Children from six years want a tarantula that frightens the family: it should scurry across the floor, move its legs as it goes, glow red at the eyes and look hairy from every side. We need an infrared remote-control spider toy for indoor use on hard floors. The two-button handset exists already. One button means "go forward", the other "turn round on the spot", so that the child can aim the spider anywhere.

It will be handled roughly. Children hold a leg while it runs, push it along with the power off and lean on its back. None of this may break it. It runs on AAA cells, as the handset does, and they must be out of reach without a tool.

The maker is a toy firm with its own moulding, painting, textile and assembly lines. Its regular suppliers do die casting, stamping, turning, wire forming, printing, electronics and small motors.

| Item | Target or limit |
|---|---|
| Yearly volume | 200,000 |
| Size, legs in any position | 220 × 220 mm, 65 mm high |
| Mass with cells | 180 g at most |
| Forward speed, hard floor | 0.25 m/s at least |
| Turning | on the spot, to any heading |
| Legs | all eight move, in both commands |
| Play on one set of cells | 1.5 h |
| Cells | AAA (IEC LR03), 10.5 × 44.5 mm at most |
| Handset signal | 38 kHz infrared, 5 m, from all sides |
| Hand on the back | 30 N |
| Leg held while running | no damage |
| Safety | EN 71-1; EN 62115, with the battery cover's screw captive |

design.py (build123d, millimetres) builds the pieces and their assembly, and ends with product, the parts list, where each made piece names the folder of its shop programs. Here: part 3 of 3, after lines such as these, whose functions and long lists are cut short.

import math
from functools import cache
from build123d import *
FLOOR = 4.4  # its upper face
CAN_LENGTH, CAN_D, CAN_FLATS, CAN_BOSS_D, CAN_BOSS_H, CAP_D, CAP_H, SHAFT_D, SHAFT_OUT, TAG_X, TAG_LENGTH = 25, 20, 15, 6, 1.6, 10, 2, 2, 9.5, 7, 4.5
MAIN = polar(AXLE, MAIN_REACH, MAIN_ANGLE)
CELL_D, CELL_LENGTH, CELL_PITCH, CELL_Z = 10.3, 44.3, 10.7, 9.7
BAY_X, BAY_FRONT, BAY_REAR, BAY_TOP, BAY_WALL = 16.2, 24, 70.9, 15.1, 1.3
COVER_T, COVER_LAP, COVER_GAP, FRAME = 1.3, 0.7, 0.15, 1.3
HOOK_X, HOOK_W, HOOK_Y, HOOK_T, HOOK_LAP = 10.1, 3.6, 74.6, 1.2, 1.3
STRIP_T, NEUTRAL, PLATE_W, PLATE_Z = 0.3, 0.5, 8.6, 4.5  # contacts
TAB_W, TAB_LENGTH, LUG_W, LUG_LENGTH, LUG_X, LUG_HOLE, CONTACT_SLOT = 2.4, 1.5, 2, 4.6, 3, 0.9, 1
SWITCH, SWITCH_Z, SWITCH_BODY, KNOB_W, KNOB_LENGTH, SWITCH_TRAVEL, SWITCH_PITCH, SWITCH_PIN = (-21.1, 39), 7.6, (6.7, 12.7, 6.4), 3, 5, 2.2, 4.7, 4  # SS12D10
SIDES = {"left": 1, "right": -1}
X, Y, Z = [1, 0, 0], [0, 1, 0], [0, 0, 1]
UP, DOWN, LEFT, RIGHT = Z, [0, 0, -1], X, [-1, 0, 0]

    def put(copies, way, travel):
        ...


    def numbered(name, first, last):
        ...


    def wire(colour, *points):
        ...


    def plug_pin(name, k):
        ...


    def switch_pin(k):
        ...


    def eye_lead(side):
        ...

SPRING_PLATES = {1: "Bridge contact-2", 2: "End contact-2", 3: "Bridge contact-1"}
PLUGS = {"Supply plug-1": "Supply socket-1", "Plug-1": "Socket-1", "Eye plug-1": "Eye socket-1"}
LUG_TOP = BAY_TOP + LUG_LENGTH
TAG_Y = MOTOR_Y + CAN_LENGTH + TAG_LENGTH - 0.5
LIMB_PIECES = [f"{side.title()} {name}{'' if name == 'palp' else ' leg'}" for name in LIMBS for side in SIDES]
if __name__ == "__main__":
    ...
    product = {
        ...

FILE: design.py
        # One rail: 4.5 V from three AAA cells, 0.4 A at the rated load and 1.3 A stalled, through the 3 A slide switch (the hard stop, on toward the tail),
        # socket J1 (3 A), a reverse guard and a resettable fuse that holds 0.5 A and guards against shorts.
        # Motor: H-bridge Q1 to Q4 (4 A) on the main board, socket J2 (2 A), blue and white leads. U1 reads its current on the shunt R6 and lets go of a motor that
        # stalls for half a second; in reverse it chops the bridge down to about one turn of the toy a second.
        # Eyes: socket J3, yellow and green leads, 9 mA each, lit while the switch is on.
        # Infrared receiver: soldered to the main board, read by U1. No brake, encoder or fan.
        "cables": [
            wire("red", ((-CELL_PITCH - LUG_X, BAY_FRONT + STRIP_T, LUG_TOP - LUG_W / 2), (-0.7, 1, 0)), ((-18.6, 28.3, 19.5), (-0.6, 0.7, 0.3)), ((-20.5, 34.8, 21.8), (-0.2, 1, 0)), (switch_pin(0), DOWN)),
            wire("red", (switch_pin(1), UP), ((-20.3, 48, 37), (0.1, 0.2, 1)), ((-16.3, 51, 43.8), (1, 0.6, 0)), plug_pin("supply", 0)),
            wire("black", ((CELL_PITCH + LUG_X, BAY_REAR - STRIP_T / 2, LUG_TOP), UP), ((9, 69.5, 24), (-1, -0.4, 0)), ((-10, 58.5, 24), (-1, -0.3, 0)), ((-18.3, 58, 31), UP),
                 ((-17.8, 57.8, 39.5), (0.15, -0.1, 1)), ((-13.8, 55.4, 44.2), (1, -0.7, 0)), plug_pin("supply", 1)),
            *[wire(colour, ((way * TAG_X, TAG_Y, MAIN[1] + 1), UP), ((way * 4.5, 43.5, 38), (-way * 0.3, 0.6, 1)), ((way * 3, 50.5, 43), (-way * 0.2, 1, 0)), plug_pin("motor", k)) for colour, way, k in (("blue", -1, 0), ("white", 1, 1))],
            wire("green", *eye_lead(1), ((12, 34, 34), (0.1, 1, 0.5)), ((12.3, 50.5, 40.5), Y), plug_pin("eyes", 1)),
            wire("yellow", *eye_lead(-1), ((-10.5, 31, 34), (0.15, 1, 0.5)), ((-5, 37.3, 37), (1, 0.25, 0.1)), ((9.5, 41.8, 39), (0.4, 1, 0.2)), ((10.7, 50.5, 40.5), Y), plug_pin("eyes", 0)),
        ],
        "order": [
            {"group": "swing", "steps": [{"put": ["Swing bracket-1"]}, put("Compound gear-2", LEFT, 8), put("Drag spring-1", LEFT, 8), put("Swing stud-1", LEFT, 14)]},
            {"group": "left axle", "steps": [{"put": ["Half axle-1"]}, put("Wheel gear-1", RIGHT, 10)]},
            {"group": "right axle", "steps": [{"put": ["Half axle-2"]}, put("Wheel gear-2", LEFT, 10)]},
            {"group": "left half", "steps": [{"put": ["Left case-1"]}, put("Compound gear-1", RIGHT, 14), put("Gear stud-1", RIGHT, 14), put("@left axle", RIGHT, 20)]},
            {"group": "motor", "steps": [{"put": ["Motor can-1", "Motor rotor-1"]}, put("Motor pinion-1", [0, -1, 0], 8), put("Capacitor-1", Y, 6)]},
            *[{"group": f"{side} wheel", "steps": [{"put": [f"Wheel-{k}"]}, put(f"Tyre-{k}", X, 6)]} for k, side in enumerate(SIDES, 1)],
            {"group": "gearbox", "steps": [
                {"put": ["Right case-1"]}, put(["Main pin-1", "Gear pin-1"], LEFT, 20), put("@swing", LEFT, 30), put("@right axle", LEFT, 30), put("Idler-1", LEFT, 22),
                put("@motor", LEFT, 24), put("Main gear-1", LEFT, 24), put("@left half", LEFT, 16), put(numbered("Long screw", 1, 3), LEFT, 20),
                put("@left wheel", LEFT, 8), put("Clutch hub-1", LEFT, 6), put("@right wheel", RIGHT, 8), put("Clutch hub-2", RIGHT, 6)]},
            {"group": "castor", "steps": [{"put": ["Castor fork-1"]}, put("Roller-1", DOWN, 10), put("Roller pin-1", LEFT, 8)]},
            {"group": "link", "steps": [{"put": ["Slotted link-1"]}, put("Yoke spring-1", UP, 5)]},
            {"group": "main board", "steps": [{"put": ["Main board-1"]}, put(["Infrared receiver-1", *PLUGS.values()], UP, 6)]},
            {"group": "eye board", "steps": [{"put": ["Eye board-1"]}, put(numbered("Eye", 1, 2), UP, 6)]},
            *[{"group": f"sprung plate {k}", "steps": [{"put": [plate]}, put(f"Cell spring-{k}", [0, 1 if k == 3 else -1, 0], 5)]} for k, plate in SPRING_PLATES.items()],
            {"put": ["Chassis-1"]},
            put("End contact-1", DOWN, 20), *[put(f"@sprung plate {k}", DOWN, 20) for k in SPRING_PLATES],
            put(["Switch body-1", "Switch slider-1"], UP, 22), put("Switch clamp-1", UP, 20), put("Short screw-3", UP, 20),
            put("@castor", DOWN, 14), put("Kingpin-1", UP, 16),
            put("@link", UP, 20), put("Leg crank-1", UP, 20),
            *[put([f"{name}-1" for name in LIMB_PIECES[k:k + 2]], UP, 24) for k in range(0, len(LIMB_PIECES), 2)],
            put("@gearbox", UP, 45), put(numbered("Long screw", 9, 10), UP, 20),
            put("Leg retainer-1", UP, 35), put(numbered("Short screw", 1, 2), UP, 30),
            put("@eye board", UP, 20), put("Short screw-6", UP, 20),
            put("@main board", UP, 25), put(numbered("Short screw", 4, 5), UP, 20), put(list(PLUGS), UP, 14),
            put("Shell-1", UP, 50), put(numbered("Long screw", 4, 8), DOWN, 32),
            put(numbered("Cell", 1, 3), DOWN, 16),
            {"put": ["Battery cover-1"], "turn": {"at": [0, HOOK_Y + COVER_GAP, FLOOR], "axis": X, "angle": 12}, "path": [[0, -HOOK_LAP, -0.1], [0, 0, -10]]},
            put("Cover screw-1", DOWN, 14),
        ],
        "show": [{"move": {"power switch": SWITCH_TRAVEL}, "seconds": 0.4}, {"light": True, "seconds": 0.6}, {"move": {"left wheel": 2160}, "seconds": 5, "steady": True}],
        "spec": {"grams": 140, "volts": 4.5, "watts": 2, "run_hours": 1.5},
    }
